Subject: Six-legged walking robot for plant rooms

Hello,

We inspect and repair equipment in power stations, and we build most of our field machines ourselves. Some rooms are places where we would rather not keep people for long. For these we want a six-legged walking robot that carries our inspection and light repair tools. An operator drives it from our console over a cable. He can't see the robot, so it has to show him the way ahead. We plan to build four a year.

It must carry 300 kg on top. Our tools stand on a flat round base plate, 340 mm across, with six M10 screws on a 250 mm circle. The robot itself may weigh 400 kg at most.

It travels by goods lift and van, standing on its own feet with no tools on it. There it must fit in a circle 850 mm across and stay under 1.3 m high. In the rooms it has to step onto ledges 300 mm high, and raising a foot that far should take no more than 3 seconds.

The floors are concrete or steel grating, dry but gritty. If the power fails, or if somebody presses a stop button on the robot or the console, it must hold its load where it stands.

Our chargers are for 48 V batteries. We need 0.6 hours of work on one charge, at an average draw of 900 W.

We are a general machine shop with two fitters for this job. We have no foundry and no press tools.

Please tell us how you would build it, and where it is weak.

Regards,
Field equipment manager

# The design

**What three feet have to carry**

The robot walks on three feet while it moves the other three. I budget 350 kg for the robot, so with 300 kg of tools it weighs 650 kg × 9.81 = 6.38 kN, or 2.13 kN a foot when evenly shared.

The hips sit on a 200 mm radius, 1358 mm above the floor in work. That puts the bottom of the body at 383 mm, clear of a 300 mm ledge. With the legs leaning out 15°, each ankle is 423 mm outside its hip. If the floor gives no friction, the hip must hold 2.13 kN × 0.423 m = 900 N m.

**A long leg that has to stow short**

Each hip swings 0 to 30° outward and 20° to either side. At working height, the distance down the leg from hip to ankle runs from 946 mm (upright, foot on the ledge) to 1584 mm (both swings at their ends).

A kneed leg would need two links of 792 mm. Stowed under 1.3 m, its knee would stick out 607 mm from the hip, or 807 mm from the robot's centre. The limit is 425 mm. The knee can't fold inward either, because the body is there.

A straight telescoping leg stays inside the circle. One sliding stage with 638 mm of travel and 200 mm of overlap would still measure 1089 mm from hip to ankle when drawn in. That is too long for the ledge, and makes the stowed robot 1.37 m high. So I use two stages of 375 mm travel each. Their 750 mm covers the range, and 200 mm of each stage stays inside the tube around it when run out.

**One motor for both stages**

A second motor on the moving stage would need a cable that travels with it. Instead, one frameless motor in the leg head turns a splined 16 mm ball screw. That screw moves the first stage and also turns a hollow 32 mm screw, which moves the second. Both have 5 mm lead.

The motor gives 2 N m through 4.5:1. At 80% efficiency that is 2 × 4.5 × 2π / 0.005 × 0.8 = 9.0 kN at the first stage and 4.5 kN at the foot. I estimate 4.4 kN on the most loaded leg of a walk, which leaves little margin, so that load must be worked out before release. A lifted foot moves at 160 mm/s.

**Guides in a gap of 5.55 mm**

Only 5.55 mm separates the running faces of neighbouring tubes, which is too little for rolling guides. Each stage runs between four lined stainless pads in the mouth around it. Four phenolic shoes at its own top run on the ribs of the outer tube. Shims leave 0.05 mm of play a side.

With the leg fully extended and the radial swing at its rated 1050 N m, the side force at the ankle is at most 1050 / 1.63 = 644 N. The first stage's pads and shoes are then only 135 mm apart, so a shoe takes 644 × 888 / 135 = 4.2 kN, about 5 MPa on its face. The sideways swing's rated 1270 N m makes that 5.1 kN and about 6 MPa. Strips beside the corners of each mouth share larger side loads. I estimate 80 MPa in the tube wall there at rated load and 120 MPa at peak, still to be measured. The fatigue life of the anodised wall, with its screw holes, has to be worked out too.

**Two actuators that share both swings**

With one actuator for each direction, the one for the radial swing would need 900 / 0.105 = 8.6 kN while the other did little. I put two alike beside each leg. They pull together to swing it outward, push together to hold it against the robot's weight, and work against each other to swing it sideways.

Each has a 0.65 N m motor, a 3:1 gearhead and a 19 to 57 tooth gear train, 9:1 in all, on a ball screw of 5 mm lead. At 81% that gives 6.0 kN, with 8.7 kN at peak. The weakest position in the range still gives 1050 N m in the radial swing, and 1530 N m at peak.

The hip is a cross of case-hardened 16MnCr5, because the needle rollers run straight on its 20 mm journals. Its lugs are 7075 aluminium.

**Feet for grating and grit**

The ankle is a free 32 mm steel ball in bronze. It tilts 35°, so the sole can lie flat while the leg leans. The EPDM sole has a flat 116 mm across, which puts about 0.2 MPa on the floor. Rubber wipers close the tube mouths, bellows cover the actuator rods, and a boot covers the foot.

**Making four a year**

Four robots need 24 legs and 48 swing actuators, so most metal pieces are milled or turned from stock, with drilling jigs at most. The top frame is routed from 40 mm 6061 plate to 35 mm, with pockets 25 deep. Heads and actuator housings are milled from solid, with round corners in their pockets for the cutter. The body's decks and panels are flat laser-cut 5052. Only the cable cover is folded.

The leg tubes are the exception. Ribs inside a 600 mm bore are out of a milling cutter's reach, so the three sections are extruded outside. Each comes to only about 15 m a year. As-extruded faces are not true enough to slide on, so the ribs that carry shoes are broached and the outer tracks milled before hard anodising. The sole and boot each need a compression mould, so a rubber moulder has to make them.

Head, housing and thrust plate are reamed together for six 10 mm pins, and stay a matched set.

Motors, brakes, encoders, ball screws, bearings and batteries are bought. The nested screw is made to order.

**Power, and holding still without it**

Four 12 V 22 Ah batteries stand at the bottom of the body, where their 26 kg keeps the weight low. They hold 48 × 22 = 1056 Wh, and the job needs 900 × 0.6 = 540 Wh.

Every motor has a brake that closes when its current is cut. Either stop button in the frame's rim, or the console's, opens two contactors. The amplifiers then go dead and the brakes close. A swing brake holds 0.8 × 9 × 2π / 0.005 = 9.0 kN at its actuator. An extension brake holds 9.0 kN at the foot.

Cables rise through the central spine, loop under each hip and run down the back of the leg. The swing amplifiers sit in boxes under their actuators, and the six for extension sit in the body. A camera in a box at the front of the top frame looks straight ahead.

**Assembly and repair**

The fitters hang the body under the frame first, then raise each finished leg from below. Four M10 and four M8 screws hold it from above. A leg weighs about 45 kg, so this needs a hoist. The front leg's M10 screws lie under the sensor box, which goes on last.

Changing a leg is slower than it looks. Five plugs come apart at the leg, but three sensor leads run back to the body, so a panel must come off too. The power board's fuses are reached through small hatches.

**Check against the brief**

- **Payload 300 kg: to be tested.** Standing on three feet, the hips stay within their rating up to about 18° of lean. At 20° they need 1160 N m, which is above rated and below peak. At the full 30° they need 1740 N m, which is above the 1530 N m peak rating, so the gait computer must hold loaded legs to 22°, where they need 1270 N m. That limit isn't in the model yet. At the end of a 340 mm stride an actuator needs about 6.1 kN, and I estimate 6.7 kN at the worst moment of a walk. Both exceed the 6.0 kN rating, so motor heating decides how long it can walk fully loaded. If the r.m.s. torque worked out over a walk exceeds 0.65 N m, the swing motors must grow.
- **Tool plate: met.** The six M10 holes are on 250 mm, and the 340 mm plate clears the sensor box by 8 mm.
- **Mass under 400 kg: to be tested.** The 350 kg is an estimate until the first robot is weighed.
- **Stowed size: met.** It needs a circle of 741 mm, set by the band clamps on the feet, and is 1158 mm high. The body then clears the floor by only 13 mm, so the van floor must be flat.
- **300 mm ledge: met for reach.** An upright leg lifts its foot 370 mm. Climbing with full payload is to be tested.
- **Foot lift within 3 s: met.** At the greatest lean it takes 369 mm of travel, or 2.3 s plus starting and stopping.
- **Holding without power: to be tested.** Both brake figures exceed the worst walking loads that I estimate, 6.7 kN at an actuator and 4.4 kN at a foot, but a stop in mid-stride adds a jolt.
- **View ahead: not met.** The one camera is fixed and looks level, so it doesn't show the feet, and the robot has no floodlight. Your operator could walk it off an edge or onto somebody, so before release it must get a second camera aimed down at the floor just ahead of the front foot, and a floodlight. The model still lacks both.
- **Console over a cable: not met yet.** One socket on the body's top deck is meant for the console's link and its stop button. Its pins and signals have to follow your console's, so we need those details from you. The model has only a plain socket there.
- **48 V charging: not shown yet.** A socket on the body's top deck leads to the batteries through a 15 A fuse. Your chargers must suit sealed 22 Ah lead-acid batteries, so please tell us their charging voltage, current and plug.
- **0.6 hours at 900 W: to be tested.** It uses 51% of the nominal charge, but lead-acid batteries give less at this rate. The maker's curves must show 11.3 Ah at 19 A, or the batteries must be larger.
- **Dry, gritty floors: not met yet.** The telescopes, actuator rods and hip bearings are sealed, but the joints at the actuators' ends are not. The body has open vents and isn't meant for wet rooms. The joints need covers and the vents filters, which the model lacks.
- **Steel grating: not shown.** A foot brings 2.1 to 4.4 kN, but EN ISO 14122-2 asks only 1.5 kN of a walkway as a point load. We need to know your gratings' rating, and any heat or radiation in the rooms.

Two more limits rest on the gait computer, and must be written into it before release. Neighbouring legs can touch when they swing sideways toward each other, upright ones after only a few degrees. As the model stands, the front leg strikes a neighbour that leans toward it within 10° of sideways swing. With both swings at their ends the leg leans 35.5°, just past what the ankle allows on a level floor.

design.py (build123d, millimetres) builds the pieces and their assembly, and ends with product, the parts list, where each made piece names the folder of its shop programs. Part 1 of 5:

FILE: design.py
"""Six-legged walking robot with telescoping legs."""

import functools
import math
from collections import defaultdict, namedtuple

from build123d import *


# ---------------------------------------------------------------- stance and axes
# Leg 1 is in front. Radial swing, sideways swing, height of the sole, lean of the foot:
STANCE = [(14.5, -0.5, 0, 0), (21, -2.5, 90, 0), (20, 5.5, 0, 0), (10.5, 0, 105, 0), (17, -1, 0, 0), (18.5, 13.5, 60, -6)]
LEG_ANGLES = [-90 + 60 * k for k in range(6)]
HIP_R, HIP_Z = 200, 1358
LEG_X = 68  # from the hip out to the leg's axis
EYE_R, EYE_Y, EYE_Z = 302, 115, 1385
RADIAL_RANGE, SIDE_RANGE, ANKLE_RANGE = (0, 30), 20, 35
STAGE_IN, STAGE_TRAVEL = 25, 375  # what a stage stands out when drawn in, and its travel; both stages move in step
STROKE, MID_LENGTH = 150, 590  # swing actuator: stroke, and ball to eye at mid-stroke
LEAD = 5  # of all ball screws

# ---------------------------------------------------------------- screws and fits
PITCH = {3: 0.5, 4: 0.7, 5: 0.8, 6: 1, 8: 1.25, 10: 1.5, 12: 1.75, 16: 2}
CLEAR = {3: 3.4, 4: 4.5, 5: 5.5, 6: 6.6, 8: 9, 10: 11}
COUNTERBORE = {4: 8, 5: 10, 6: 11, 8: 15, 10: 18}
CAP_HEAD = {3: 5.5, 4: 7, 5: 8.5, 6: 10, 8: 13, 10: 16}
CAP_KEY = {3: 2.5, 4: 3, 5: 4, 6: 5, 8: 6, 10: 8}
LOW_KEY = {3: 2, 4: 2.5, 5: 3, 6: 4}
SINK = 2.24  # ISO 10642 head, in diameters
LEAD_IN, SLIP, RUN, PRESS, PIN_GRIP, SNUG, RING_GRIP, RELIEF = 0.5, 0.04, 0.06, 0.04, 0.03, 0.02, 0.01, 0.2
FINE = 1.5  # pitch of the large fine threads
DOWEL_D, DOWEL_L, DOWEL_IN, LINER_T = 6, 16, 10, 1  # locating dowels; the wall of a PTFE-lined bush
PILOT_LESS = 1  # a hole that is reamed through several pieces as one is first drilled so much smaller in each

# ---------------------------------------------------------------- top frame
FRAME_D, FRAME_T, FRAME_Z = 670, 35, 1405
RIM_GROOVE_Z, RIM_GROOVE_W, RIM_GROOVE_DEPTH = 18, 2, 1.5
FRAME_POCKET_DEPTH, INNER_POCKET_R, INNER_POCKET_D = 25, 135, 84
OUTER_POCKET_R, OUTER_POCKET_Y, OUTER_POCKET = 288, 42, (56, 48, 14)
PAYLOAD_PCD, PAYLOAD_HOLES = 250, 6  # M10; a plate of 340 lies flat behind the sensor box
LUG_SLOT_LENGTH, LUG_SLOT_DEPTH, LUG_RELIEF = 130, 5, ((10, 56), 44)  # the relief passes the outer leg lug
STOP_ANGLES, STOP_THREAD, STOP_LENGTH, STOP_POCKET_R, STOP_POCKET_D = (60, 120), 22, 40, 255, 36  # stop buttons in the rim, between the rear legs

# ---------------------------------------------------------------- hip
CROSS_T, CROSS_ARM, CROSS_FILLET, JOURNAL_D, JOURNAL_END, JOURNAL_ROOT = 30, 30.95, 8, 19.99, 52, 0.5
NEEDLE_BORE, NEEDLE_D, NEEDLE_W, THRUST_WASHER = 20.03, 26, 20, (32, 21, 1)  # HK2020-2RS as fitted, on an h6 journal
LUG_IN, LUG_T, LUG_W, LUG_EYE_R, LUG_FOOT, LUG_SCREW_X = 32, 24, 60, 21, 14, 18
FRAME_LUG_H, LEG_LUG_H = FRAME_Z + LUG_SLOT_DEPTH - HIP_Z, 69
MAGNET_D, MAGNET_T = 6, 3
HOLDER_D, HOLDER_H, HOLDER_SHANK = 10, 8, 5  # an aluminium holder keeps each magnet 5 off the steel
SENSOR_D, SENSOR_T, SENSOR_PILOT, SENSOR_SCREW_R, SENSOR_HUB_D, SENSOR_H, SENSOR_GAP = 40, 5, 2.5, 17, 24, 10, 1.5
HIP_STOP_ANGLE, HIP_STOP_W, HIP_STOP_FOOT, HIP_STOP_BACK, HIP_STOP_SCREWS = RADIAL_RANGE[1] + 0.5, 20, (90, 118), 68, (95, 119)  # from the hip
LID_BUFFER = (36, 64, 8)  # meets the hip stop when the leg is swung out
BACK_BUFFER, BACK_BUFFER_Y, BACK_BUFFER_Z = (25, 50, 17.9), 28, -256  # meets the body at its top deck when the leg is swung in

# ---------------------------------------------------------------- leg head; heights are from the hip
HEAD_W, LID_TOP, HEAD_TOP, HEAD_BOTTOM, LID_BEVEL = 146, -66, -84, -193, 14
LID_TAIL_X, LID_TAIL_W, LID_SLOT_END, LID_PILOT, LID_SCREW = -126, 76, -4, 2, (49, 55)
LID_NOTCH_X, LID_NOTCH_Y = (6, 58), 65.5  # passes the eye brackets at the corners of the hip's range
HEAD_SEAM_LENGTH, HEAD_SEAM_W, HEAD_SEAM_DEPTH = 60, 1.5, 0.5
COVER_W, COVER_H, COVER_T, COVER_Y, COVER_Z, COVER_SCREW = 55, 32, 1.5, -15.5, -103, (22.5, 10)
WINDOW = (34, 18, 5.5)  # behind the cover
SOCKET_TOP, SOCKET_PLAY, SOCKET_CORNER, SPIGOT_FLATS = -163, 0.2, 16, 139  # the housing's milled spigot and its seat in the head
SOCKET_SCREW_Z, SOCKET_SCREWS = -178, [(face, across) for face in (90, 270) for across in (-30, 30)]
SOCKET_PINS, SOCKET_PIN_D, SOCKET_PIN_L = [(face, across) for face in (0, 180) for across in (-30, 30)] + [(90, 0), (270, 0)], 10, 20  # head, housing and thrust plate are reamed as one while still empty, and stay a set
HEAD_SOCKET_IN, HEAD_SOCKET_OUT, CELL_LEAD, CELL_LEAD_D = 16, 36, (-36.5, 36.5), 7
HEAD_SOCKETS = {"Motor socket": (-27, 20), "Encoder socket": (0, 12), "Load cell socket": (25, 12)}  # place and thread

# ---------------------------------------------------------------- extension drive
DRIVE_BORE, END_PLATE_TOP, END_PLATE_T, END_PLATE_SCREW_R, LEAD_HOLE, LEAD_HOLE_D = 112, -114, 9, 50, (-38.5, -14), 9
STATOR_D, STATOR_BORE, STATOR_BOTTOM, STATOR_H, ROTOR_BORE = 92, 53, -148, 24, 30
FLOOR_TOP, FLOOR_BOTTOM = -149, -156
MOTOR_BEARING = (12, 24, 6)  # 6901
BRAKE_D, BRAKE_H, BRAKE_SCREW_R, ENCODER_H, SHAFT_END_D, SHAFT_FLAT = 70, 19, 30, 8, 10, 4.2
PLANETARY_D, PLANETARY_H, PLANETARY_SCREW_R, RING_D, SUN_D, SUN_H = 70, 22, 31.5, 56, 16, 10
THRUST_BEARING = (15, 35, 22)  # a pair of 7202
THRUST_TOP, THRUST_BOSS_D, THRUST_SCREW, RETAINER_T, RETAINER_SCREW_R = -191, 60, 47, 4, 23.5
THRUST_BOTTOM = THRUST_TOP - THRUST_BEARING[2]
RETAINER_GAP = 0.8  # the boss is that much shorter than bearings and load cell, so that the retainer always bears on the outer ring
CELL_BORE, CELL_H, CELL_SLOT_W = 27, 7, 8  # the load cell is a washer on the bearings' outer ring
INNER_SCREW_D, HOLLOW_SCREW_D, BUFFER_T, SPLINE_W, SPLINE_R = 16, 32, 6, 3, 6.5
OVERRUN = 4  # the inner screw's collar leaves the lower leg buffer this stroke
NUT_HEAD_D, NUT_HEAD_H, NUT_FLANGE_W, NUT_FLANGE_T, NUT_SCREW = 56, 70, 76, 10, 28
SHOULDER_D, SHOULDER_SCREW_L, NUT_FLOAT = 8, 21, 0.5  # both nuts float on shoulder screws, so that no side load reaches the ball screws
SECOND_NUT_D, SECOND_NUT_H = 50, 55

# ---------------------------------------------------------------- leg tubes: across flats, corner, floor of the groove from the axis, half its width
Octagon = namedtuple("Octagon", "flats corner floor half", defaults=(0, 0))
HOUSING_OUT, HOUSING_IN = Octagon(140, 20), Octagon(129, 16.8, 62, 18)
FIRST_OUT, FIRST_IN = Octagon(127, 18, 56.45, 14.5), Octagon(118, 15.5, 50.5, 15)
SECOND_OUT, SECOND_IN = Octagon(116, 16, 44.95, 12.4), Octagon(109, 14, 40.5, 12.5)
HOUSING_BOTTOM, STAGE_LENGTH = -778, 600
HOUSING_LENGTH = SOCKET_TOP - HOUSING_BOTTOM
STRIP_T, STRIP_W, STRIP_GAP, CHANNEL_W, CHANNEL_TOP, CHANNEL_R = 2.5, 50, 0.5, 38, 468, 6  # heights on a tube are from its mouth
STRIP_SCREW_Y, STRIP_SCREW_Z = 36, [24 + 38.5 * k for k in range(15)]
GAUGE_Z = (291, 353)  # plugged holes through which the play of the shoes is gauged, and ribs and inner screw are greased
# A stage runs on its milled groove floors between four lined pads in the mouth around it; four shoes at its own top run in grease on the broached ribs of that tube.
# Under a large side load the milled flats come to bear on eight strips beside the corners of the mouth, where the tube is stiff.
PAD_W, PAD_T, PAD_LENGTH, LINING_T, LINING_RAMP = 24, 4, 80, 1, 0.7
EDGE_STRIP_W, EDGE_STRIP_T, EDGE_STRIP_Z, EDGE_STRIP_IN = 12, 0.9, 10, 0.5  # bedded in epoxy against a setting plug, which leaves 0.1 of play a side
SHOE_LENGTH, SHOE_T, SHOE_GROOVE, SHOE_SCREWS, SHOE_SEAT_D, SHOE_RAMP = 50, 5, (6, 1), (8, 28), 11, 1
SHIM_T = 0.5  # picked from 0.1 to 1 for each pad and shoe, to centre the stage with 0.05 of play a side
MOUTH_PAIR_Y, MOUTH_PAIR_Z, MOUTH_SCREW_Z, UPPER_SCREW_Z, BULKHEAD_Z = 8.5, 7, 27, 196, 153
STAGE_PLATE_T, STAGE_PLATE_PLAY, FIRST_PLATE_HOLE, SECOND_PLATE_Z = 16, 0.2, 62, 513  # plates are milled to the measured bore of the lot
STAGE_PIN_D, STAGE_PIN_L, STAGE_PIN_SUNK = 8, 20, 0.3  # four pins in the corners carry the leg's thrust from the second stage into its plate
GREASE_Z = 300  # a plugged hole in the first stage's back: with the leg run out, a lance reaches the hollow screw
BREATHER_Y, BREATHER_Z, BREATHER_THREAD = -34, -208, 20  # the leg breathes through a filter in the housing's back; from the hip
UPPER_BUFFER = (84, 64, 10)
WIPER_T, WIPER_GRIP, WIPER_FRAME_T, LEG_SWITCH_Y, SWITCH_EARLY = 2, 0.2, 1.5, 39, 9  # the switches see the first stage's top edge that far ahead of each buffer
LEG_SWITCH_Z = (STAGE_LENGTH - STAGE_IN - STAGE_TRAVEL + SWITCH_EARLY, STAGE_LENGTH - STAGE_IN - SWITCH_EARLY)
DUCT_W, DUCT_H, DUCT_T, DUCT_FLANGE, DUCT_Z, DUCT_LENGTH, DUCT_SCREW = 28, 8, 1, 15, 235, 255, (25, 112)  # the cable cover on the back

# ---------------------------------------------------------------- ankle and foot
FOOT_BLOCK, FOOT_BLOCK_DOWN, FOOT_BLOCK_UP = Octagon(100, 16, SECOND_IN.floor - STAGE_PLATE_PLAY, 15.7), 32, 47
ANKLE_X, ANKLE_DROP, ANKLE_H = 18, 48, 112  # off the leg's axis, below the second stage's mouth, above the sole
CAP_D, CAP_TOP, CAP_DEPTH = 60, 14, 19
BALL_D, STEM_D, STEM_END, SOCKET_D, SOCKET_H = 32, 16, 46, 40, 40
SOCKET_CORE, ANKLE_SCREW_R, ANKLE_SCREW_SEAT = 10, 13, 33
ANKLE_RING, HOOK_HOLE = (35.2, BALL_D, 2.6), (5, 4, 8)  # oiled felt ring; diameter, depth and height of the cap's holes for a pin spanner
FOOT_D, SOLE_FLAT_D, SOLE_T, SOLE_H, SOLE_SEAT_D = 155, 116, 12, 33, 136
PAD_RIM_D, PAD_RIM_TOP, PAD_WEB_TOP, PEDESTAL_D, PEDESTAL_TOP, DISH_FLOOR = 150, 46, 24, 60, 94, 81  # under the boot
BOOT_WALL, BOOT_STEPS = 2.5, [(77.5, 46, 59), (59, 64, 75), (46, 78, 86)]  # radius, where its shoulder begins and ends
BAND_T, BAND_Z, BAND_H, NECK_BAND_Z, NECK_BAND_H = 0.8, 35, 8, 88, 6
WORM_D, WORM_L, WORM_HEAD = 6, 14, (5, 4)  # the worm housing of a band clamp, and its hexagon head

# ---------------------------------------------------------------- swing actuator; heights are from its ball
BASE_X, BASE_Y, BASE_Z = 94, 100, -590  # the ball, from the hip
SMALL_BOX_W, SMALL_BOX_Z, CYLINDER_D, CYLINDER_Z, GEAR_PLATE_Z, CASE_Z, CASE_TOP, TOP_PLATE_T = 52, 24, 54, 77, 134, 142, 276, 12
CASE_W, CASE_BACK, CASE_CORNER, CASE_SCREW = 56, -76, 2, 22.5
CASE_BACK_R, CASE_BACK_SCREW = 26, (-68, 9)  # the round back lets two neighbouring legs tuck in together
TONGUE_R, TONGUE_T, SWIVEL = 19, 12, (12, 26, 16)  # GE12-PB
SWIVEL_PIN_L, SWIVEL_PIN_GRIP = 65.3, 20
TIE_R, PILOT_H, UPPER_PILOT_D, LOWER_PILOT_D, CYLINDER_BORE = 23, 3, 38, 35, 28
SWING_BEARING = (12, 32, 20)  # a pair of 7201
BEARING_SHIM, BEARING_NIP = (31.9, 22, 0.5), 0.03  # DIN 988, picked from 0.2 to 1.2 so that the gear plate nips the outer rings by 0.01 to 0.06
STROKE_ENCODER_Z, STROKE_ENCODER_H, ENCODER_SCREW_Z, ENCODER_LEAD_Z, ENCODER_LEAD_D = 40, 28, 44.5, 54, 4
LEAD_SLOT_W, GROMMET_T, GROMMET_GRIP = 10, 3, 0.5  # the encoder's lead slides down a slot, which a grommet then closes
MODULE, PINION_TEETH, IDLER_TEETH, WHEEL_TEETH, GEAR_W, BACKLASH = 0.8, 19, 22, 57, 10, 0.06
IDLER_X = -MODULE * (WHEEL_TEETH + IDLER_TEETH) / 2
MOTOR_X = IDLER_X - MODULE * (IDLER_TEETH + PINION_TEETH) / 2
GEAR_ROOM_H, CEILING_T, GEAR_ROOM_D, CEILING_HOLE, IDLER_PIN_D, WHEEL_HUB_D, KEY_W, KEY_L, KEY_TOP = 14, 6, 50, 31, 6, 18, 4, 12, 7.8
WHEEL_Z, WHEEL_TOP = GEAR_PLATE_Z + PILOT_H, CASE_Z + 2 + GEAR_W
IDLER_BEARING, IDLER_WASHER = (10, IDLER_PIN_D + 0.03, 9), (14, IDLER_PIN_D + 0.2, 1)  # HK0609 as fitted
MOTOR_D, MOTOR_H, MOTOR_ENCODER_H, MOTOR_BRAKE_H, MOTOR_SHAFT_D, MOTOR_PILOT_D, MOTOR_SCREW_Y = 52, 98, 8, 17, 8, 22, 18  # with its gearhead
GEARHEAD_H, GEARHEAD_RATIO, MOTOR_ROTOR_D, MOTOR_BRAKE_D, PINION_ROOM = 20, 3, 30, 46, (31, 47)
PINION_KEY, PINION_KEY_R, PINION_KEY_TOP = (2, 2, 8), 3.8, 5  # DIN 6885
CASE_DOWEL, CASE_DUCT, DUCT_D, DUCT_MOUTH, DUCT_MOUTH_DEPTH, LEAD_NOTCH = (-70, 0), (-25.5, 21.5), 7.5, (-28, 19, 15.5), 74, (7, 14)
GUIDE_D, GUIDE_BORE, GUIDE_Z, GUIDE_TOP, SLOT_W, SLOT_TOP = 40, 32, CASE_Z + GEAR_ROOM_H + CEILING_T, 418, 6.1, 394
VENT_D, VENT_H = 45, 8  # the bellows breathes through the key slot, round the guide tube and down the cable ducts
DOG_Z, DOG = 240, 6  # two screws hold the guide tube
DOG_SEAT = 2  # their heads are sunk to pass the leg
NUT_D, NUT_H, NUT_NOSE, NUT_LOWEST, ROD_THREAD = 30, 42, 12, 168, 24  # 16 x 5 ball nut
PISTON_H, PISTON_PLAY, PISTON_FLATS, LUG_H, LUG_TIP = 30, 0.3, 30, 10, 18.3
BUSH_D, BUSH_H, BUSH_FLANGE_D, BUSH_FLANGE_H, ROD_WIPER = 33, 22, 39, 6, (31, 4)
ROD_D = 25
ROD_BORE, ROD_BORE_DEPTH, ROD_SPIGOT_D = 18, 146, 16
FORK_R, FORK_W, FORK_SLOT_DEPTH, FORK_H = 13, 30.4, 18, 34
ROD_LENGTH = MID_LENGTH - FORK_H - (NUT_LOWEST + STROKE / 2 + NUT_H + NUT_NOSE)
BLOCK_X, BLOCK_Y, BLOCK_Z, EYE_PIN_D, CROSS_PIN_D, EYE_PLAY = 18, 39.6, 20, 12, 10, 0.2
EYE_PIN_L, CROSS_PIN_L, EYE_BUSH_L, CROSS_BUSH_L = 20, 30, 7, 15
EYE_BUSH_D, EYE_FLANGE_D, EYE_BUSH_LEAD_IN = EYE_PIN_D + 2 * LINER_T, 20, 0.8  # ISO 3547 flanged bush; the flanges take the side thrust of a leaning actuator
BRACKET_GAP = BLOCK_Y + 2 * LINER_T + EYE_PLAY
BRACKET_W, BRACKET_BACK, BRACKET_R, BRACKET_SLOT, BRACKET_SCREW, BRACKET_DOWEL = 56, -52, 14, -25, (-32, 14), (-45, 21)
BELLOWS_D, BELLOWS_ROOT_D, BELLOWS_FOLDS, BELLOWS_WALL, CUFF_H, CUFF_STRETCH, BELLOWS_DROP = 54, 43, 19, 1, 10, 0.9, 60
SWITCH, LEAD_GROOVE = (3.5, 6, 16), (2.5, 2)  # the stroke switches and their leads are potted in the guide tube's back, opposite the key
SWITCH_Z = (NUT_LOWEST, GUIDE_TOP - BUSH_H - BUFFER_T - SWITCH[2])  # the lower one sees the nut, the upper one the piston

# ---------------------------------------------------------------- amplifier box; from the actuator's ball
AMP_BACK, AMP_FRONT, AMP_W, AMP_TOP, AMP_BOTTOM = -38, 26, 60, 17, -178
AMP_SLOT, AMP_POCKET_W, AMP_POCKET_Z, AMP_FLOOR, AMP_ISLAND = 44, 44, (-174, -25), -12, -8
AMP_WELL_FLOOR, AMP_SOCKET_FACE, AMP_SOCKET_RECESS_H = -26, -32, 28  # the well leaves 19 between the sockets' backs and the board
AMP_REAR_FLOOR, AMP_REAR_W, AMP_REAR_Z, AMP_REAR_H, AMP_CABLE_Z, BUSHING_D, BUSHING_L, CUTTER_R = -18, 49, -118, 70, -39, 10, 8, 5.5
AMP_SOCKETS, AMP_SOCKET_OUT = {"Actuator socket": (-11, 20), "Feeder socket": (13, 16)}, 36  # place and thread
AMP_LID_T, AMP_LID_SCREW_Y, AMP_LID_SCREW_Z, AMP_LID_SEAM_Z, AMP_LID_SQUARE = 1.5, 25.5, (7, -57, -119), -135, (48, 33)
AMP_VENT, AMP_VENT_PITCH, AMP_VENTS, AMP_VENT_Z = (3, 3), 5.5, (7, 24), -59
AMP_SIDE_SEAM_Z, AMP_SIDE_SEAM_W, AMP_SIDE_SEAM_DEPTH = -60, 4, 1
AMP_BOARD, AMP_BOARD_CORNER, AMP_BOARD_Z, AMP_BOARD_SCREW, AMP_BOARD_T, THERMAL_PAD = (42, 134), 4, -112, 36, 2, (42, 84, 1)
AMP_BOARD_SHIFT, TERMINAL_X, TERMINAL_Y, TERMINAL_PITCH = 6, 10.2, 65, 6.35  # the board's middle and its terminals, from the middle between its screws
AMP_PLUGS = {"BRAKE": (10.6, 35.4), "CAN": (14.5, -19.5), "MOTOR ENCODER": (-12.2, -39), "ABSOLUTE ENCODER": (13, -39.5)}  # on the board

# ---------------------------------------------------------------- body
BODY_FLATS, BODY_BOTTOM, BODY_TOP, DECK_T, PANEL_T = 360, 383, 1115, 10, 2
MIDDLE_DECK_Z, UPPER_DECK_Z = 630, 971
DECK_Z = {"Battery deck": BODY_BOTTOM, "Middle deck": MIDDLE_DECK_Z, "Upper deck": UPPER_DECK_Z, "Top deck": BODY_TOP - DECK_T}
PANEL_SCREWS, STRAP_SCREWS, STRAP_H, PANEL_LAP = (-60, 60), range(-80, 81, 20), 20, 2
VENT, VENT_PITCH, VENT_COLUMNS, VENT_FIELDS = (5, 8), 11, 17, [(809.5, 22), (1043, 9)]  # middle of a field, its rows
NAME_PLATE, NAME_PLATE_Z = (110, 36, 1), 664
HATCH, HATCH_Z, HATCH_SCREW = (184, 30, 1), 949, (55, -6)
HATCH_WINDOW = (96, 20)  # behind the hatch, level with the fuses and the lamp of the power board
SPINE_D, SPINE_WALL, SPINE_FLANGE_D, SPINE_FLANGE_T, SPINE_PILOT_D, SPINE_SCREW_R, SPINE_SEAT = 90, 5, 150, 14, 80, 62, 4
HARNESS_Z, HARNESS_HOLE, BRANCH_Z, BOX_BRANCH, STOP_BRANCH = 1320, 25, 1362, -120, STOP_ANGLES[1]
TIE_RODS, SPACER_D, SPACER_WALL = [(x, y) for x in (-90, 90) for y in (-156, 156)], 16, 3
BATTERY, BATTERY_PLAY, BATTERY_POLE_Y = (76, 181, 167), 2, 70  # 12 V 22 Ah, with room for blocks that are 2 larger
HOLD_ROD_X, HOLD_ARM_X, HOLD_ARM_Y, HOLD_BAR_W, HOLD_BAR_T, HOLD_PAD = 135, 39, 158, 30, 6, (60, 30, 4)
AIR_HOLE_D, AIR_HOLE_PITCH, AIR_HOLE_Y = 10, 24, 142  # eight under the batteries give the 6 cm2 of EN 50272-2
CAGE_X, CAGE_Y, GUIDE_SIZE, CARD, CARD_PITCH, CARD_SLOT, CAGE_SCREW_X = -80, 47.5, (150, 12, 110), 100, 22, (2, 3), 66
CARD_T, CARD_PLUG_ROW, CARD_PLUGS = 1.6, 44, {"IN": 34, "LOAD CELL": 23, "RADIAL": 8, "SIDE": -8, "END SWITCHES": -23, "OUT": -34}  # on the board
DECK_AMP_X, FAN_Y, FAN, FAN_SCREW, DECK_CABLE = (-126, -81, -36, 36, 81, 126), 122, (80, 25, 76), 35.75, (-45, -135, 34)
DECK_BOARDS_Y, DECK_WINDOW_W, FEEDER_HOLE = -14, 132, (72, 112)  # amplifiers on the upper deck, power board under it; four holes pass the feeders
POWER_BOARD, POWER_BOARD_T, STANDOFF_H, STANDOFF_THREAD = (248, 104), 2, 10, 6
POWER_SCREWS = [(x, y) for x in (-118, 0, 118) for y in (-36, 36)] + [(-58, 0), (58, 0)]
POLE_X, STUD_PITCH = {"+48V": 0, "GND": 82}, 16  # each pole has two M5 studs for a two-hole lug
WAY_FIRST, WAY_PITCH, WAY_PLUG_Y, WAY_PEG, WAY_CAN = 17, 21, 40, (8, 43.2), (-5.5, 24)  # a way has its fuse, a plug on two pegs for bus and brake rail, and a plug for CAN
WAY_FUSE, FUSE_PEG, FUSE_PEG_D = (3, 14), (1.25, 6.4), 2.4  # the first pin of an ATO fuse holder, and its peg from there
WAYS = {(-1, 1): ("LIFT 4", "LIFT 5", "LIFT 6", "LEFT 3", "RIGHT 3"), (1, 1): ("LIFT 3", "LIFT 2", "LIFT 1", "RIGHT 5", "LEFT 5"),
        (-1, -1): ("RIGHT 1", "LEFT 2", "RIGHT 2", "LEFT 4", "CLAMP"), (1, -1): ("LEFT 1", "RIGHT 6", "LEFT 6", "RIGHT 4", "AUX")}  # by the board's quarters, from its middle outward
TOP_SOCKET_R, TOP_SOCKET_THREAD = 125, 24
# Bought units: size, deck, places, rows and number of sockets. Each has two M4 holes along its longer side; those of the top deck hang under it.
UNITS = {
    "Gait computer": ((60, 150, 130), "Middle deck", [(42, 0)], 1, 7),
    "Contactor": ((50, 66, 72), "Middle deck", [(115, -48), (115, 48)], 2, 4),
    "Precharge relay": ((50, 26, 40), "Middle deck", [(115, 0)], 1, 3),
    "Timer relay": ((70, 18, 90), "Middle deck", [(75, -97)], 1, 2),
    "Logic converter": ((120, 56, 40), "Middle deck", [(0, 125)], 1, 3),
    "Logic fuses": ((84, 34, 34), "Middle deck", [(-90, 78)], 1, 5),
    "Safety relay": ((100, 23, 110), "Middle deck", [(-20, -95)], 1, 9),
    "Main fuse": ((76, 30, 34), "Middle deck", [(28, -140)], 1, 2),
    "Branch fuses": ((76, 30, 34), "Top deck", [(0, 86)], 1, 6),
    "Braking clamp": ((40, 90, 30), "Top deck", [(130, 0)], 1, 1),
    "Inclinometer": ((40, 56, 24), "Top deck", [(-130, 0)], 1, 1),
}
UNIT_SCREW_IN, UNIT_SOCKET_D, UNIT_SOCKET_H = 10, 9, 5

# ---------------------------------------------------------------- sensor box
BOX_R, BOX_W, BOX_H, BOX_DEPTH, BOX_WALL, BOX_BASE_D, BOX_BASE_T = 248, 150, 80, 140, 4, 110, 8
BOX_PANEL_T, BOX_PANEL_IN, BOX_PANEL_PLAY, BOX_SCREW_Z = 6, 2, 0.5, 18
BOX_FOOT_SCREW, BOX_CABLE, BOX_CABLE_D = (-5, 30), (27, -30), BUSHING_D
BUTTONS, BUTTON_W, LENS_AT, LENS_D, LENS_OUT = [(-28, 14), (-28, -15)], 14, (25, -8), 28, 50

UP, DOWN, OUT, IN, LEFT, RIGHT = (0, 0, 1), (0, 0, -1), (1, 0, 0), (-1, 0, 0), (0, -1, 0), (0, 1, 0)
ON_BASE = (Align.CENTER, Align.CENTER, Align.MIN)

# ================================================================ features
Drilling = namedtuple("Drilling", "kind at way d depth through size", defaults=(0,))
Arc = namedtuple("Arc", "r z radius")
FEATURES = []


def piece(make):
    """Builds a piece once, and keeps its holes and its turned outline for the machine programs."""
    @functools.cache
    @functools.wraps(make)
    def once(*sizes):
        FEATURES.clear()
        part = make(*sizes)
        part.holes = [f for f in FEATURES if isinstance(f, Drilling)]
        part.outline = next((f for f in FEATURES if isinstance(f, list)), None)
        return part
    return once


def polar(r, angle, z=0):
    return (r * math.cos(math.radians(angle)), r * math.sin(math.radians(angle)), z)


def circle_of(count, r, z=0, start=0):
    return [polar(r, start + 360 * k / count, z) for k in range(count)]


def spun(point, angle):
    """A point or direction, turned about Z."""
    return tuple(Vector(point).rotate(Axis.Z, angle))


def corners(x, y, z=0):
    return [(a * x, b * y, z) for a in (-1, 1) for b in (-1, 1)]


def on_ball(radius, r):
    """How high a ball or circle stands at r from its middle."""
    return math.sqrt(radius ** 2 - r ** 2)


def facing(point, way):
    return Location(Plane(origin=point, z_dir=way))


def disc(d, z0, z1, at=(0, 0), mode=Mode.ADD):
    with Locations((at[0], at[1], z0)):
        Cylinder(d / 2, z1 - z0, align=ON_BASE, mode=mode)


def ring(d, bore, z0, z1):
    disc(d, z0, z1)
    disc(bore, z0, z1, mode=Mode.SUBTRACT)


def block(x, y, z, mode=Mode.ADD):
    with Locations((x[0], y[0], z[0])):
        Box(x[1] - x[0], y[1] - y[0], z[1] - z[0], align=Align.MIN, mode=mode)


def both(size, middle=0):
    return (middle - size / 2, middle + size / 2)


def layer(sketch, z0, z1, mode=Mode.ADD):
    extrude(Pos(0, 0, z0) * sketch, z1 - z0, dir=UP, mode=mode)


def rounded(x, y, radius):
    with BuildSketch(mode=Mode.PRIVATE) as sketch:
        with Locations((sum(x) / 2, sum(y) / 2)):
            RectangleRounded(x[1] - x[0], y[1] - y[0], radius)
    return sketch.sketch


def polygon(points, radius=0, pick=lambda v: True):
    with BuildSketch(mode=Mode.PRIVATE) as sketch:
        Polygon(*points, align=None)
        if radius:
            fillet([v for v in sketch.vertices() if pick(v)], radius)
    return sketch.sketch


def octagon_points(shape):
    """A leg's section, with a groove of 45 degree flanks in each face."""
    h = shape.flats / 2
    mouth = shape.half + h - shape.floor
    groove = [(h, -mouth), (shape.floor, -shape.half), (shape.floor, shape.half), (h, mouth)] if shape.floor else []
    return [tuple(round(v, 3) for v in spun(p, a)[:2]) for a in (0, 90, 180, 270) for p in [(h, shape.corner - h), *groove, (h, h - shape.corner)]]


def octagon(shape, radius=0):
    """The section as a sketch; radius is what a cutter leaves in the grooves."""
    return polygon(octagon_points(shape), radius, lambda v: abs(max(abs(v.X), abs(v.Y)) - shape.floor) < 0.01 and min(abs(v.X), abs(v.Y)) < shape.half + 0.01)


def turned(points):
    """Revolves an outline about Z. A point is (r, z), (r, z, chamfer) or an Arc that ends there."""
    outline = []
    for k, p in enumerate(points):
        if isinstance(p, Arc) or len(p) == 2:
            outline.append((*p, 0)[:3])
            continue
        for q in (points[k - 1], points[(k + 1) % len(points)]):
            step = p[2] / math.dist(p[:2], q[:2])
            outline.append((p[0] + (q[0] - p[0]) * step, p[1] + (q[1] - p[1]) * step, 0))
    FEATURES.append(outline)
    with BuildSketch(Plane.XZ, mode=Mode.PRIVATE) as sketch:
        with BuildLine():
            for a, b in zip(outline[-1:] + outline, outline):
                RadiusArc(a[:2], b[:2], b[2]) if b[2] else Line(a[:2], b[:2])
        make_face()
    revolve(sketch.sketch, Axis.Z)


def sunk_in(points, way, steps):
    """Cuts steps of (diameter, diameter at the far end, from, to) along way."""
    for d0, d1, start, end in steps:
        with Locations(*[facing(p, way) * Pos(0, 0, start) for p in points]):
            if d0 == d1:
                Cylinder(d0 / 2, end - start, align=ON_BASE, mode=Mode.SUBTRACT)
            else:
                Cone(d0 / 2, d1 / 2, end - start, align=ON_BASE, mode=Mode.SUBTRACT)


def drill_point(d, depth):
    return (d, 0, depth, depth + 0.3 * d)


def note(kind, points, way, d, depth, through, size=0):
    FEATURES.extend(Drilling(kind, tuple(p), tuple(way), d, depth, through, size) for p in points)


def drilled(points, way, d, depth, through=True):
    note("drill", points, way, d, depth, through)
    sunk_in(points, way, [(d, d, 0, depth)] + ([] if through else [drill_point(d, depth)]))


def tapped(points, way, m, depth, through=False, pitch=0):
    pitch = pitch or PITCH[m]
    note("tap", points, way, m, depth, through, pitch)
    core, floor = round(m - pitch, 1), depth + 2 * pitch
    sunk_in(points, way, [(m, m, 0, depth)] + ([] if through else [(core, core, depth, floor), drill_point(core, floor)]))


def countersink(points, way, m):
    note("sink", points, way, SINK * m, SINK * m / 2, False)
    sunk_in(points, way, [(SINK * m, m, 0, (SINK - 1) * m / 2)])


def countersunk(points, way, m, depth):
    drilled(points, way, CLEAR[m], depth)
    countersink(points, way, m)


def recessed(points, way, d, depth, through=False):
    note("recess", points, way, d, depth, through)
    sunk_in(points, way, [(d, d, 0, depth)])


def counterbored(points, way, m, seat, depth):
    recessed(points, way, COUNTERBORE[m], seat)
    drilled([tuple(Vector(p) + Vector(way) * seat) for p in points], way, CLEAR[m], depth - seat)


def bored(points, way, d, depth, through=False):
    """A reamed or bored seat, H7, with a lead-in."""
    note("seat", points, way, d, depth, through, LEAD_IN)
    sunk_in(points, way, [(d, d, 0, depth), (d + 2 * LEAD_IN, d, 0, LEAD_IN)])


def dowel_seats(points, way, play=0):
    drilled(points, way, DOWEL_D - 0.2, DOWEL_IN + 2, False)
    bored(points, way, DOWEL_D + play, DOWEL_IN)


def reamed(points, way, d, depth, through=True):
    """A hole for a pin, H7."""
    note("seat", points, way, d, depth, through)
    sunk_in(points, way, [(d, d, 0, depth)])


def match_reamed(points, way, d, depth, through=True, lead_in=0):
    """A hole for a pressed pin: a pilot in the single piece, opened and reamed undersize, H7, through all the pieces that the pin joins."""
    bore = d - SNUG
    note("drill", points, way, d - PILOT_LESS, depth, through)
    note("match", points, way, bore, depth, through, lead_in)
    sunk_in(points, way, [(bore, bore, 0, depth)] + [drill_point(d - RELIEF, depth)] * (not through) + [(bore + 2 * lead_in, bore, 0, lead_in)] * bool(lead_in))


def teeth(count):
    """An involute spur gear, 20 degrees, with a tooth on +X."""
    r = MODULE * count / 2
    base, tip, root = r * math.cos(math.radians(20)), r + MODULE, r - 1.25 * MODULE
    involute = lambda x: math.tan(a := math.acos(min(base / x, 1))) - a
    half = lambda x: math.degrees((math.pi * MODULE / 2 - BACKLASH) / (2 * r) + involute(r) - involute(x))
    low = max(base, root + 0.25 * MODULE)
    flank = [(root, half(low) + math.degrees(0.12 * MODULE / root))] + [(x, half(x)) for x in (low + (tip - low) * k / 3 for k in range(4))]
    tooth = [(x, -a) for x, a in flank] + flank[::-1]
    return polygon([polar(x, a + 360 * k / count)[:2] for k in range(count) for x, a in tooth])


def perforated(face, points, size):
    """A sheet's face with a field of rectangular holes."""
    return Face(face.outer_wire(), [Wire.make_rect(*size, Plane((x, y, 0), x_dir=OUT, z_dir=UP)) for x, y in points])


def spread(count, pitch, middle=0):
    return [middle + (k - (count - 1) / 2) * pitch for k in range(count)]


# ================================================================ top frame and hip
def on_sectors(points):
    return [spun(p, angle) for angle in LEG_ANGLES for p in points]


LUG_MIDDLE = LUG_IN + LUG_T / 2
FRAME_LUG_SCREWS = [(HIP_R + x, y) for x, y, _ in corners(LUG_SCREW_X, LUG_MIDDLE)]
BRACKET_SCREWS = [(EYE_R + BRACKET_SCREW[0], a * EYE_Y + b * BRACKET_SCREW[1]) for a in (-1, 1) for b in (-1, 1)]
BRACKET_DOWELS = [(EYE_R + BRACKET_DOWEL[0], a * EYE_Y + b * BRACKET_DOWEL[1]) for a in (-1, 1) for b in (-1, 1)]
LUG_SEAT, BRACKET_SEAT, SPINE_SEAT_DEPTH = 11, 10, 13  # depths of the counterbores in the frame


@piece
def make_top_frame():
    with BuildPart() as frame:
        disc(FRAME_D, 0, FRAME_T)
        disc(FRAME_D, *both(RIM_GROOVE_W, RIM_GROOVE_Z), mode=Mode.SUBTRACT)
        disc(FRAME_D - 2 * RIM_GROOVE_DEPTH, *both(RIM_GROOVE_W, RIM_GROOVE_Z))
        for angle in LEG_ANGLES:
            layer(Rot(0, 0, angle) * rounded(both(LUG_W + 0.1, HIP_R), both(LUG_SLOT_LENGTH), 8), 0, LUG_SLOT_DEPTH, Mode.SUBTRACT)
            layer(Rot(0, 0, angle) * Pos(HIP_R, 0) * rounded(LUG_RELIEF[0], both(LUG_RELIEF[1]), 8), 0, LUG_SLOT_DEPTH, Mode.SUBTRACT)
            for y in both(2 * OUTER_POCKET_Y):
                layer(Rot(0, 0, angle) * rounded(both(OUTER_POCKET[0], OUTER_POCKET_R), both(OUTER_POCKET[1], y), OUTER_POCKET[2]), 0, FRAME_POCKET_DEPTH, Mode.SUBTRACT)
            disc(INNER_POCKET_D, 0, FRAME_POCKET_DEPTH, polar(INNER_POCKET_R, angle + 30), Mode.SUBTRACT)
        disc(SPINE_PILOT_D, 0, FRAME_POCKET_DEPTH, mode=Mode.SUBTRACT)
        counterbored(on_sectors([(*p, FRAME_T) for p in FRAME_LUG_SCREWS]), DOWN, 10, LUG_SEAT, FRAME_T - LUG_SLOT_DEPTH)
        counterbored(on_sectors([(*p, FRAME_T) for p in BRACKET_SCREWS]), DOWN, 8, BRACKET_SEAT, FRAME_T)
        counterbored(on_sectors([(HIP_R + x, 0, FRAME_T) for x in HIP_STOP_SCREWS]), DOWN, 10, LUG_SEAT, FRAME_T)
        dowels = [(*p, 0) for p in BRACKET_DOWELS] + [(HIP_R, y, LUG_SLOT_DEPTH) for y in both(2 * LUG_MIDDLE)]
        drilled(on_sectors(dowels), UP, DOWEL_D + 0.1, DOWEL_L - DOWEL_IN + 1, False)
        counterbored(circle_of(6, SPINE_SCREW_R, FRAME_T), DOWN, 8, SPINE_SEAT_DEPTH, FRAME_T)
        tapped(circle_of(PAYLOAD_HOLES, PAYLOAD_PCD / 2, FRAME_T, LEG_ANGLES[0]), DOWN, 10, 20)
        tapped([spun((BOX_R + BOX_FOOT_SCREW[0], y, FRAME_T), LEG_ANGLES[0]) for y in both(2 * BOX_FOOT_SCREW[1])], DOWN, 6, 15)
        drilled([spun((BOX_R + BOX_CABLE[0], BOX_CABLE[1], FRAME_T), LEG_ANGLES[0])], DOWN, BOX_CABLE_D, FRAME_T - FRAME_POCKET_DEPTH)
        for angle in STOP_ANGLES:
            at, way = [polar(FRAME_D / 2, angle, FRAME_T / 2)], spun(IN, angle)
            disc(STOP_POCKET_D, 0, FRAME_POCKET_DEPTH, polar(STOP_POCKET_R, angle), Mode.SUBTRACT)
            drilled(at, way, BUSHING_D, FRAME_D / 2 - STOP_POCKET_R - STOP_POCKET_D / 2 + 1)
            tapped(at, way, STOP_THREAD, STOP_LENGTH + 3, pitch=FINE)
    return frame.part


def hip_cross(journal, root):
    a, h = CROSS_ARM, CROSS_T / 2
    with BuildPart() as cross:
        arms = [spun(p, angle)[:2] for angle in (0, 90, 180, 270) for p in ((a, -h), (a, h), (h, h))]
        layer(polygon(arms, CROSS_FILLET, lambda v: max(abs(v.X), abs(v.Y)) < h + 0.1), -h, h)
        for way in (OUT, RIGHT, IN, LEFT):
            r = journal / 2
            with Locations(facing((0, 0, 0), way) * Pos(0, 0, a)):
                Cylinder(r, JOURNAL_END - a - LEAD_IN, align=ON_BASE)
            with Locations(facing((0, 0, 0), way) * Pos(0, 0, JOURNAL_END - LEAD_IN)):
                Cone(r, r - LEAD_IN, LEAD_IN, align=ON_BASE)
            recessed([tuple(Vector(way) * JOURNAL_END)], tuple(-Vector(way)), MAGNET_D, HOLDER_SHANK + 0.5)
        if root:
            fillet([e for e in cross.edges().filter_by(GeomType.CIRCLE) if abs(e.arc_center.length - a) < 0.01], root)
    return cross.part


@piece
def make_hip_cross():
    return hip_cross(JOURNAL_D, JOURNAL_ROOT)


@piece
def make_magnet_holder():
    """The shoulder is z = 0."""
    shank, r = (MAGNET_D - SLIP) / 2, HOLDER_D / 2
    with BuildPart() as holder:
        turned([(0, -HOLDER_SHANK), (shank, -HOLDER_SHANK, LEAD_IN), (shank, 0), (r, 0), (r, HOLDER_H, LEAD_IN), (0, HOLDER_H)])
        recessed([(0, 0, HOLDER_H)], DOWN, MAGNET_D + 0.1, MAGNET_T)
    return holder.part


@piece
def make_hip_stop():
    """The hip's centre is the origin; the foot lies square to the leg at the end of its swing."""
    top, inner, outer = FRAME_Z - HIP_Z, *(spun((x, LID_TOP + LID_BUFFER[2], 0), HIP_STOP_ANGLE)[:2] for x in HIP_STOP_FOOT)
    with BuildPart() as stop:
        extrude(Plane.XZ * polygon([(HIP_STOP_BACK, top), inner, outer, (outer[0], top)], 2, lambda v: v.Y < top - 1), HIP_STOP_W / 2, both=True)
        tapped([(x, 0, top) for x in HIP_STOP_SCREWS], DOWN, 10, 19)
    return stop.part


def hip_lug(height, screw, dowel=False):
    """The bore lies along Z, the inner face on z = 0, the base toward +Y."""
    shoulder = (LUG_W / 2, height - LUG_FOOT)
    tangent = polar(LUG_EYE_R, math.degrees(math.atan2(shoulder[1], shoulder[0]) - math.acos(LUG_EYE_R / math.hypot(*shoulder))))[:2]
    side = [tangent, shoulder, (LUG_W / 2, height)]
    with BuildPart() as lug:
        layer(polygon(side + [(-x, y) for x, y in side[::-1]]), 0, LUG_T)
        disc(2 * LUG_EYE_R, 0, LUG_T)
        bored([(0, 0, 0)], UP, NEEDLE_D - PRESS, LUG_T, True)
        tapped([(x, height, LUG_T / 2) for x in both(2 * LUG_SCREW_X)], LEFT, screw, 2 * screw + 3)
        if dowel:
            dowel_seats([(0, height, LUG_T / 2)], LEFT)
        tapped(circle_of(2, SENSOR_SCREW_R, LUG_T), DOWN, 3, 8)
    return lug.part


@piece
def make_frame_lug():
    return hip_lug(FRAME_LUG_H, 10, True)


@piece
def make_leg_lug():
    return hip_lug(LEG_LUG_H, 8)


# ================================================================ leg head
LID_LUG_SCREWS = [(x - LEG_X, y) for x, y, _ in corners(LUG_MIDDLE, LUG_SCREW_X)]
LID_T, LID_SEAT, LID_LUG_SEAT, THRUST_SEAT = LID_TOP - HEAD_TOP, 10.5, 7, 9
HEAD_H = HEAD_TOP - HEAD_BOTTOM
LEDGE = END_PLATE_TOP - END_PLATE_T


def on_face(angle, r, across, z):
    """A point on one of the leg's four faces, and the way in."""
    return spun((r, across, z), angle), spun(IN, angle)


@piece
def make_head_lid():
    """The underside is z = 0."""
    h, t = HEAD_W / 2, LID_TAIL_W / 2
    with BuildPart() as lid:
        layer(polygon([(h, -h), (h, h), (-h, h), (-h, t), (LID_TAIL_X, t), (LID_TAIL_X, -t), (-h, -t), (-h, -h)], 10, lambda v: v.X == -h and abs(v.Y) == t), 0, LID_T)
        chamfer(lid.edges().group_by(Axis.Z)[-1].sort_by(Axis.X)[-1], LID_BEVEL)
        disc(DRIVE_BORE - 0.1, -LID_PILOT, 0)
        layer(rounded((LID_TAIL_X - 10, LID_SLOT_END), both(LUG_W + 0.1), 7.5), -LEG_LUG_H - HEAD_TOP, LID_T, Mode.SUBTRACT)
        for side in (-1, 1):
            layer(rounded(LID_NOTCH_X, both(2 * (HEAD_W - LID_NOTCH_Y), side * HEAD_W), 7.5), LID_T - LID_SEAT, LID_T, Mode.SUBTRACT)
        for x, y in LID_LUG_SCREWS:
            z = -LID_PILOT * (x > -h)
            counterbored([(x, y, z)], UP, 8, LID_LUG_SEAT - z, -LEG_LUG_H - HEAD_TOP - z)
        counterbored(corners(*LID_SCREW, LID_T), DOWN, 10, LID_SEAT, LID_T)
    return lid.part

@piece
def make_leg_head():
    """The underside is z = 0."""
    h, z = HEAD_W / 2, lambda height: height - HEAD_BOTTOM
    with BuildPart() as head:
        block(both(HEAD_W), both(HEAD_W), (0, HEAD_H))
        layer(polygon(octagon_points(Octagon(SPIGOT_FLATS + SOCKET_PLAY, SOCKET_CORNER)), 7.5), 0, z(SOCKET_TOP), Mode.SUBTRACT)
        bored([(0, 0, HEAD_H)], DOWN, DRIVE_BORE, HEAD_TOP - LEDGE)
        bored([(0, 0, z(LEDGE))], DOWN, STATOR_D, LEDGE - STATOR_BOTTOM)
        recessed([(0, 0, z(STATOR_BOTTOM))], DOWN, STATOR_D - 6, STATOR_BOTTOM - FLOOR_TOP)
        bored([(0, 0, z(FLOOR_TOP))], DOWN, MOTOR_BEARING[1] - RING_GRIP, MOTOR_BEARING[2])
        bored([(0, 0, z(SOCKET_TOP))], UP, PLANETARY_D, FLOOR_BOTTOM - SOCKET_TOP)
        recessed([(0, 0, z(FLOOR_BOTTOM))], UP, 21, FLOOR_TOP - FLOOR_BOTTOM, True)
        countersunk(circle_of(4, PLANETARY_SCREW_R, z(FLOOR_TOP)), DOWN, 4, FLOOR_TOP - FLOOR_BOTTOM)
        tapped(circle_of(3, END_PLATE_SCREW_R, z(LEDGE), 60), DOWN, 4, 9)
        tapped(corners(*LID_SCREW, HEAD_H), DOWN, 10, 21)
        tapped(corners(THRUST_SCREW, THRUST_SCREW, z(SOCKET_TOP)), UP, 8, 17)
        drilled([(*CELL_LEAD, z(SOCKET_TOP))], UP, CELL_LEAD_D, LEDGE - SOCKET_TOP)
        for angle, across in SOCKET_SCREWS:
            at, way = on_face(angle, h, across, z(SOCKET_SCREW_Z))
            drilled([at], way, CLEAR[6], h - SPIGOT_FLATS / 2)
        for angle, across in SOCKET_PINS:
            at, way = on_face(angle, h, across, z(SOCKET_SCREW_Z))
            match_reamed([at], way, SOCKET_PIN_D, h - SPIGOT_FLATS / 2, lead_in=LEAD_IN)
        window = rounded(both(WINDOW[0], COVER_Y), both(WINDOW[1], z(COVER_Z)), WINDOW[2])
        extrude(Plane.YZ.offset(h) * window, -h / 2, mode=Mode.SUBTRACT)
        tapped([(h, COVER_Y + y, z(COVER_Z) + v) for y, v, _ in corners(*COVER_SCREW)], IN, 3, 6)
        for y, m in HEAD_SOCKETS.values():
            tapped([(-h, y, z(COVER_Z))], OUT, m, math.ceil(h - on_ball(DRIVE_BORE / 2, abs(y) + m / 2)), True, 1)
        with BuildSketch(Plane.YZ.offset(h)):
            SlotOverall(2 * HEAD_SEAM_LENGTH, HEAD_SEAM_W, rotation=90)
        extrude(amount=-HEAD_SEAM_DEPTH, mode=Mode.SUBTRACT)
    return head.part


@piece
def make_head_cover():
    with BuildPart() as cover:
        layer(rounded(both(COVER_W), both(COVER_H), 2), 0, COVER_T)
        drilled(corners(*COVER_SCREW), UP, CLEAR[3], COVER_T)
    return cover.part


@piece
def make_motor_end_plate():
    r, seat, c = (DRIVE_BORE - RUN) / 2, (MOTOR_BEARING[1] - RING_GRIP) / 2, LEAD_IN
    floor = MOTOR_BEARING[2] + 0.2
    with BuildPart() as plate:
        turned([(seat, 0, c), (r, 0, c), (r, END_PLATE_T, c), (10.5, END_PLATE_T), (10.5, floor), (seat, floor)])
        drilled(circle_of(3, END_PLATE_SCREW_R, END_PLATE_T, 60), DOWN, CLEAR[4], END_PLATE_T)
        tapped(circle_of(3, BRAKE_SCREW_R, END_PLATE_T), DOWN, 4, END_PLATE_T, True)
        drilled([(*CELL_LEAD, END_PLATE_T)], DOWN, CELL_LEAD_D, END_PLATE_T)
        drilled([(*LEAD_HOLE, END_PLATE_T)], DOWN, LEAD_HOLE_D, END_PLATE_T)
    return plate.part


SHAFT_BOTTOM, SHAFT_TOP = FLOOR_BOTTOM - SUN_H - 1, END_PLATE_TOP + BRAKE_H - 1


@piece
def make_motor_shaft():
    """The seat of the lower bearing ends at z = 0."""
    z, end, journal, seat = lambda height: height - FLOOR_TOP, (SHAFT_END_D + 0.02) / 2, MOTOR_BEARING[0] / 2, (ROTOR_BORE - SLIP) / 2
    with BuildPart() as shaft:
        turned([(0, z(SHAFT_BOTTOM)), (end, z(SHAFT_BOTTOM), LEAD_IN), (end, z(FLOOR_BOTTOM)), (journal, z(FLOOR_BOTTOM), LEAD_IN), (journal, 0), (7.5, 0), (7.5, 1),
                (seat, 1, LEAD_IN), (seat, z(LEDGE) - 1, LEAD_IN), (7.5, z(LEDGE) - 1), (7.5, z(LEDGE)), (journal, z(LEDGE)), (journal, z(LEDGE) + 7, LEAD_IN),
                (end, z(LEDGE) + 7), (end, z(SHAFT_TOP), LEAD_IN), (0, z(SHAFT_TOP))])
        recessed([(0, 0, z(SHAFT_TOP))], DOWN, MAGNET_D + 0.1, MAGNET_T)
        for span in ((SHAFT_BOTTOM, FLOOR_BOTTOM - 0.5), (END_PLATE_TOP + 1, SHAFT_TOP)):  # flats for the sun gear and the brake disc
            block((SHAFT_FLAT, end), both(2 * end), [z(height) for height in span], Mode.SUBTRACT)
    return shaft.part


@piece
def make_thrust_plate():
    """The top is z = 0."""
    z, cell_top, boss = lambda height: height - SOCKET_TOP, THRUST_TOP + CELL_H, THRUST_BOTTOM + RETAINER_GAP
    shape = Octagon(HOUSING_IN.flats - 2 * STAGE_PLATE_PLAY, HOUSING_IN.corner + 0.5, HOUSING_IN.floor - STAGE_PLATE_PLAY, HOUSING_IN.half + 3.5)
    lead_slot = Rot(0, 0, Vector(CELL_LEAD).get_angle(Vector(OUT))) * rounded((0, math.hypot(*CELL_LEAD) + CELL_SLOT_W / 2), both(CELL_SLOT_W), 3.5)
    with BuildPart() as plate:
        layer(octagon(shape, 7.5), z(HEAD_BOTTOM), 0)
        disc(THRUST_BOSS_D, z(boss), z(HEAD_BOTTOM))
        bored([(0, 0, 0)], DOWN, PLANETARY_D, PLANETARY_H - z(FLOOR_BOTTOM) + 0.2)
        bored([(0, 0, z(boss))], UP, THRUST_BEARING[1], cell_top - boss)
        recessed([(0, 0, z(cell_top))], UP, CELL_BORE, 6, True)
        layer(lead_slot, z(boss), z(cell_top), Mode.SUBTRACT)
        tapped(circle_of(4, RETAINER_SCREW_R, z(boss)), UP, 4, 10)
        counterbored(corners(THRUST_SCREW, THRUST_SCREW, z(HEAD_BOTTOM)), UP, 8, THRUST_SEAT, -z(HEAD_BOTTOM))
        drilled([(*CELL_LEAD, 0)], DOWN, CELL_LEAD_D, -z(cell_top))
        for angle, across in SOCKET_SCREWS:
            at, way = on_face(angle, shape.flats / 2, across, z(SOCKET_SCREW_Z))
            tapped([at], way, 6, 15)
        for angle, across in SOCKET_PINS:
            r = shape.flats / 2 if across else shape.floor
            at, way = on_face(angle, r, across, z(SOCKET_SCREW_Z))
            match_reamed([at], way, SOCKET_PIN_D, r - HEAD_W / 2 + SOCKET_PIN_L + 1, False)
    return plate.part


@piece
def make_bearing_retainer():
    with BuildPart() as retainer:
        ring(THRUST_BOSS_D, 29, 0, RETAINER_T)
        countersunk(circle_of(4, RETAINER_SCREW_R), UP, 4, RETAINER_T)
    return retainer.part


# ================================================================ leg tubes; the mouth is z = 0
FACES, DIAGONALS = (0, 90, 180, 270), (45, 135, 225, 315)
PIN_AT = (BASE_X - LEG_X, BASE_Z - HOUSING_BOTTOM)
FIRST_PLATE_Z = STAGE_LENGTH - STAGE_PLATE_T / 2
SPIGOT_Z = HEAD_BOTTOM - HOUSING_BOTTOM - STRIP_GAP


def tube(outside, inside, length):
    layer(octagon(outside), 0, length)
    layer(octagon(inside), 0, length, Mode.SUBTRACT)


def diagonal(shape):
    """From the axis to a corner's face."""
    return (shape.flats - shape.corner) / math.sqrt(2)


def wiper_screws(outside, inside, z=0):
    """In the end of each rib."""
    return circle_of(4, round(((outside.floor or outside.flats / 2) + inside.floor) / 2, 1), z)


@piece
def make_leg_housing():
    h = HOUSING_OUT.flats / 2
    wall, rib = h - HOUSING_IN.flats / 2, h - HOUSING_IN.floor
    with BuildPart() as housing:
        tube(HOUSING_OUT, HOUSING_IN, HOUSING_LENGTH)
        with BuildSketch(Plane.XY.offset(SPIGOT_Z)):
            Rectangle(HEAD_W, HEAD_W)
            Rectangle(SPIGOT_FLATS, SPIGOT_FLATS, mode=Mode.SUBTRACT)
        extrude(amount=HOUSING_LENGTH - SPIGOT_Z, mode=Mode.SUBTRACT)
        tapped([(h, y, z) for y in both(2 * STRIP_SCREW_Y) for z in STRIP_SCREW_Z], IN, 3, wall, True)
        tapped([(h, 0, z) for z in GAUGE_Z], IN, 5, rib, True)
        for angle in FACES:
            way = spun(IN, angle)
            drilled([on_face(angle, h, y, MOUTH_PAIR_Z)[0] for y in both(2 * MOUTH_PAIR_Y)], way, CLEAR[3], rib)
            drilled([on_face(angle, h, 0, MOUTH_SCREW_Z)[0]], way, CLEAR[5], rib)
            tapped([on_face(angle, h, 0, UPPER_SCREW_Z)[0]], way, 5, rib, True)
        for angle, across in SOCKET_SCREWS:
            at, way = on_face(angle, SPIGOT_FLATS / 2, across, SOCKET_SCREW_Z - HOUSING_BOTTOM)
            drilled([at], way, CLEAR[6], wall)
        for angle, across in SOCKET_PINS:
            at, way = on_face(angle, SPIGOT_FLATS / 2, across, SOCKET_SCREW_Z - HOUSING_BOTTOM)
            match_reamed([at], way, SOCKET_PIN_D, rib)
        for side in (-1, 1):
            reamed([(PIN_AT[0], side * h, PIN_AT[1])], (0, -side, 0), SWIVEL[0], rib)
        tapped([(-h, y, DUCT_Z + DUCT_LENGTH / 2 + z) for y, z, _ in corners(*DUCT_SCREW)], OUT, 3, wall, True)
        tapped([(-h, LEG_SWITCH_Y, z) for z in LEG_SWITCH_Z], OUT, 8, wall, True, 1)
        tapped([(-h, BREATHER_Y, BREATHER_Z - HOUSING_BOTTOM)], OUT, BREATHER_THREAD, wall, True, FINE)
        tapped(wiper_screws(HOUSING_OUT, HOUSING_IN), UP, 3, 8)
    return housing.part


SHOE_Z = STAGE_LENGTH - SHOE_LENGTH


def stage(outside, inside, heights, first):
    with BuildPart() as part:
        tube(outside, inside, STAGE_LENGTH)
        for angle in FACES:
            on_floor, way, wall = lambda y, z: on_face(angle, outside.floor, y, z)[0], spun(IN, angle), outside.floor - inside.floor
            countersunk([on_floor(0, z) for z in heights], way, 5, wall)
            countersunk([on_floor(y, MOUTH_PAIR_Z) for y in both(2 * MOUTH_PAIR_Y)], way, 3, wall)
            tapped([on_floor(0, SHOE_Z + z) for z in SHOE_SCREWS], way, 4, wall, True)
            if first:  # plugged holes through which the second stage's shoes are gauged and greased
                plugs = [on_floor(0, z) for z in [UPPER_SCREW_Z] + [GREASE_Z] * (angle == 180)]
                tapped(plugs, way, 5, wall, True)
                countersink(plugs, way, 5)
        if first:
            tapped(wiper_screws(outside, inside), UP, 3, 8)
        else:
            for angle in DIAGONALS:
                at, way = on_face(angle, diagonal(outside), 0, SECOND_PLATE_Z)
                match_reamed([at], way, STAGE_PIN_D, diagonal(outside) - diagonal(inside), lead_in=STAGE_PIN_SUNK)
    return part.part


@piece
def make_first_stage():
    return stage(FIRST_OUT, FIRST_IN, (MOUTH_SCREW_Z, FIRST_PLATE_Z), True)


@piece
def make_second_stage():
    return stage(SECOND_OUT, SECOND_IN, (MOUTH_SCREW_Z, BULKHEAD_Z, SECOND_PLATE_Z), False)


@piece
def make_face_strip():
    """X runs across from the seam, Y up from the housing's mouth."""
    top, inner = SPIGOT_Z, CHANNEL_W / 2
    outline = [(inner, 0), (STRIP_W, 0), (STRIP_W, top), (STRIP_GAP, top), (STRIP_GAP, CHANNEL_TOP), (inner, CHANNEL_TOP)]
    with BuildPart() as strip:
        layer(polygon(outline, CHANNEL_R, lambda v: (v.X, v.Y) == (inner, CHANNEL_TOP)), 0, STRIP_T)
        drilled([(STRIP_SCREW_Y, z, 0) for z in STRIP_SCREW_Z], UP, CLEAR[3], STRIP_T)
    return strip.part
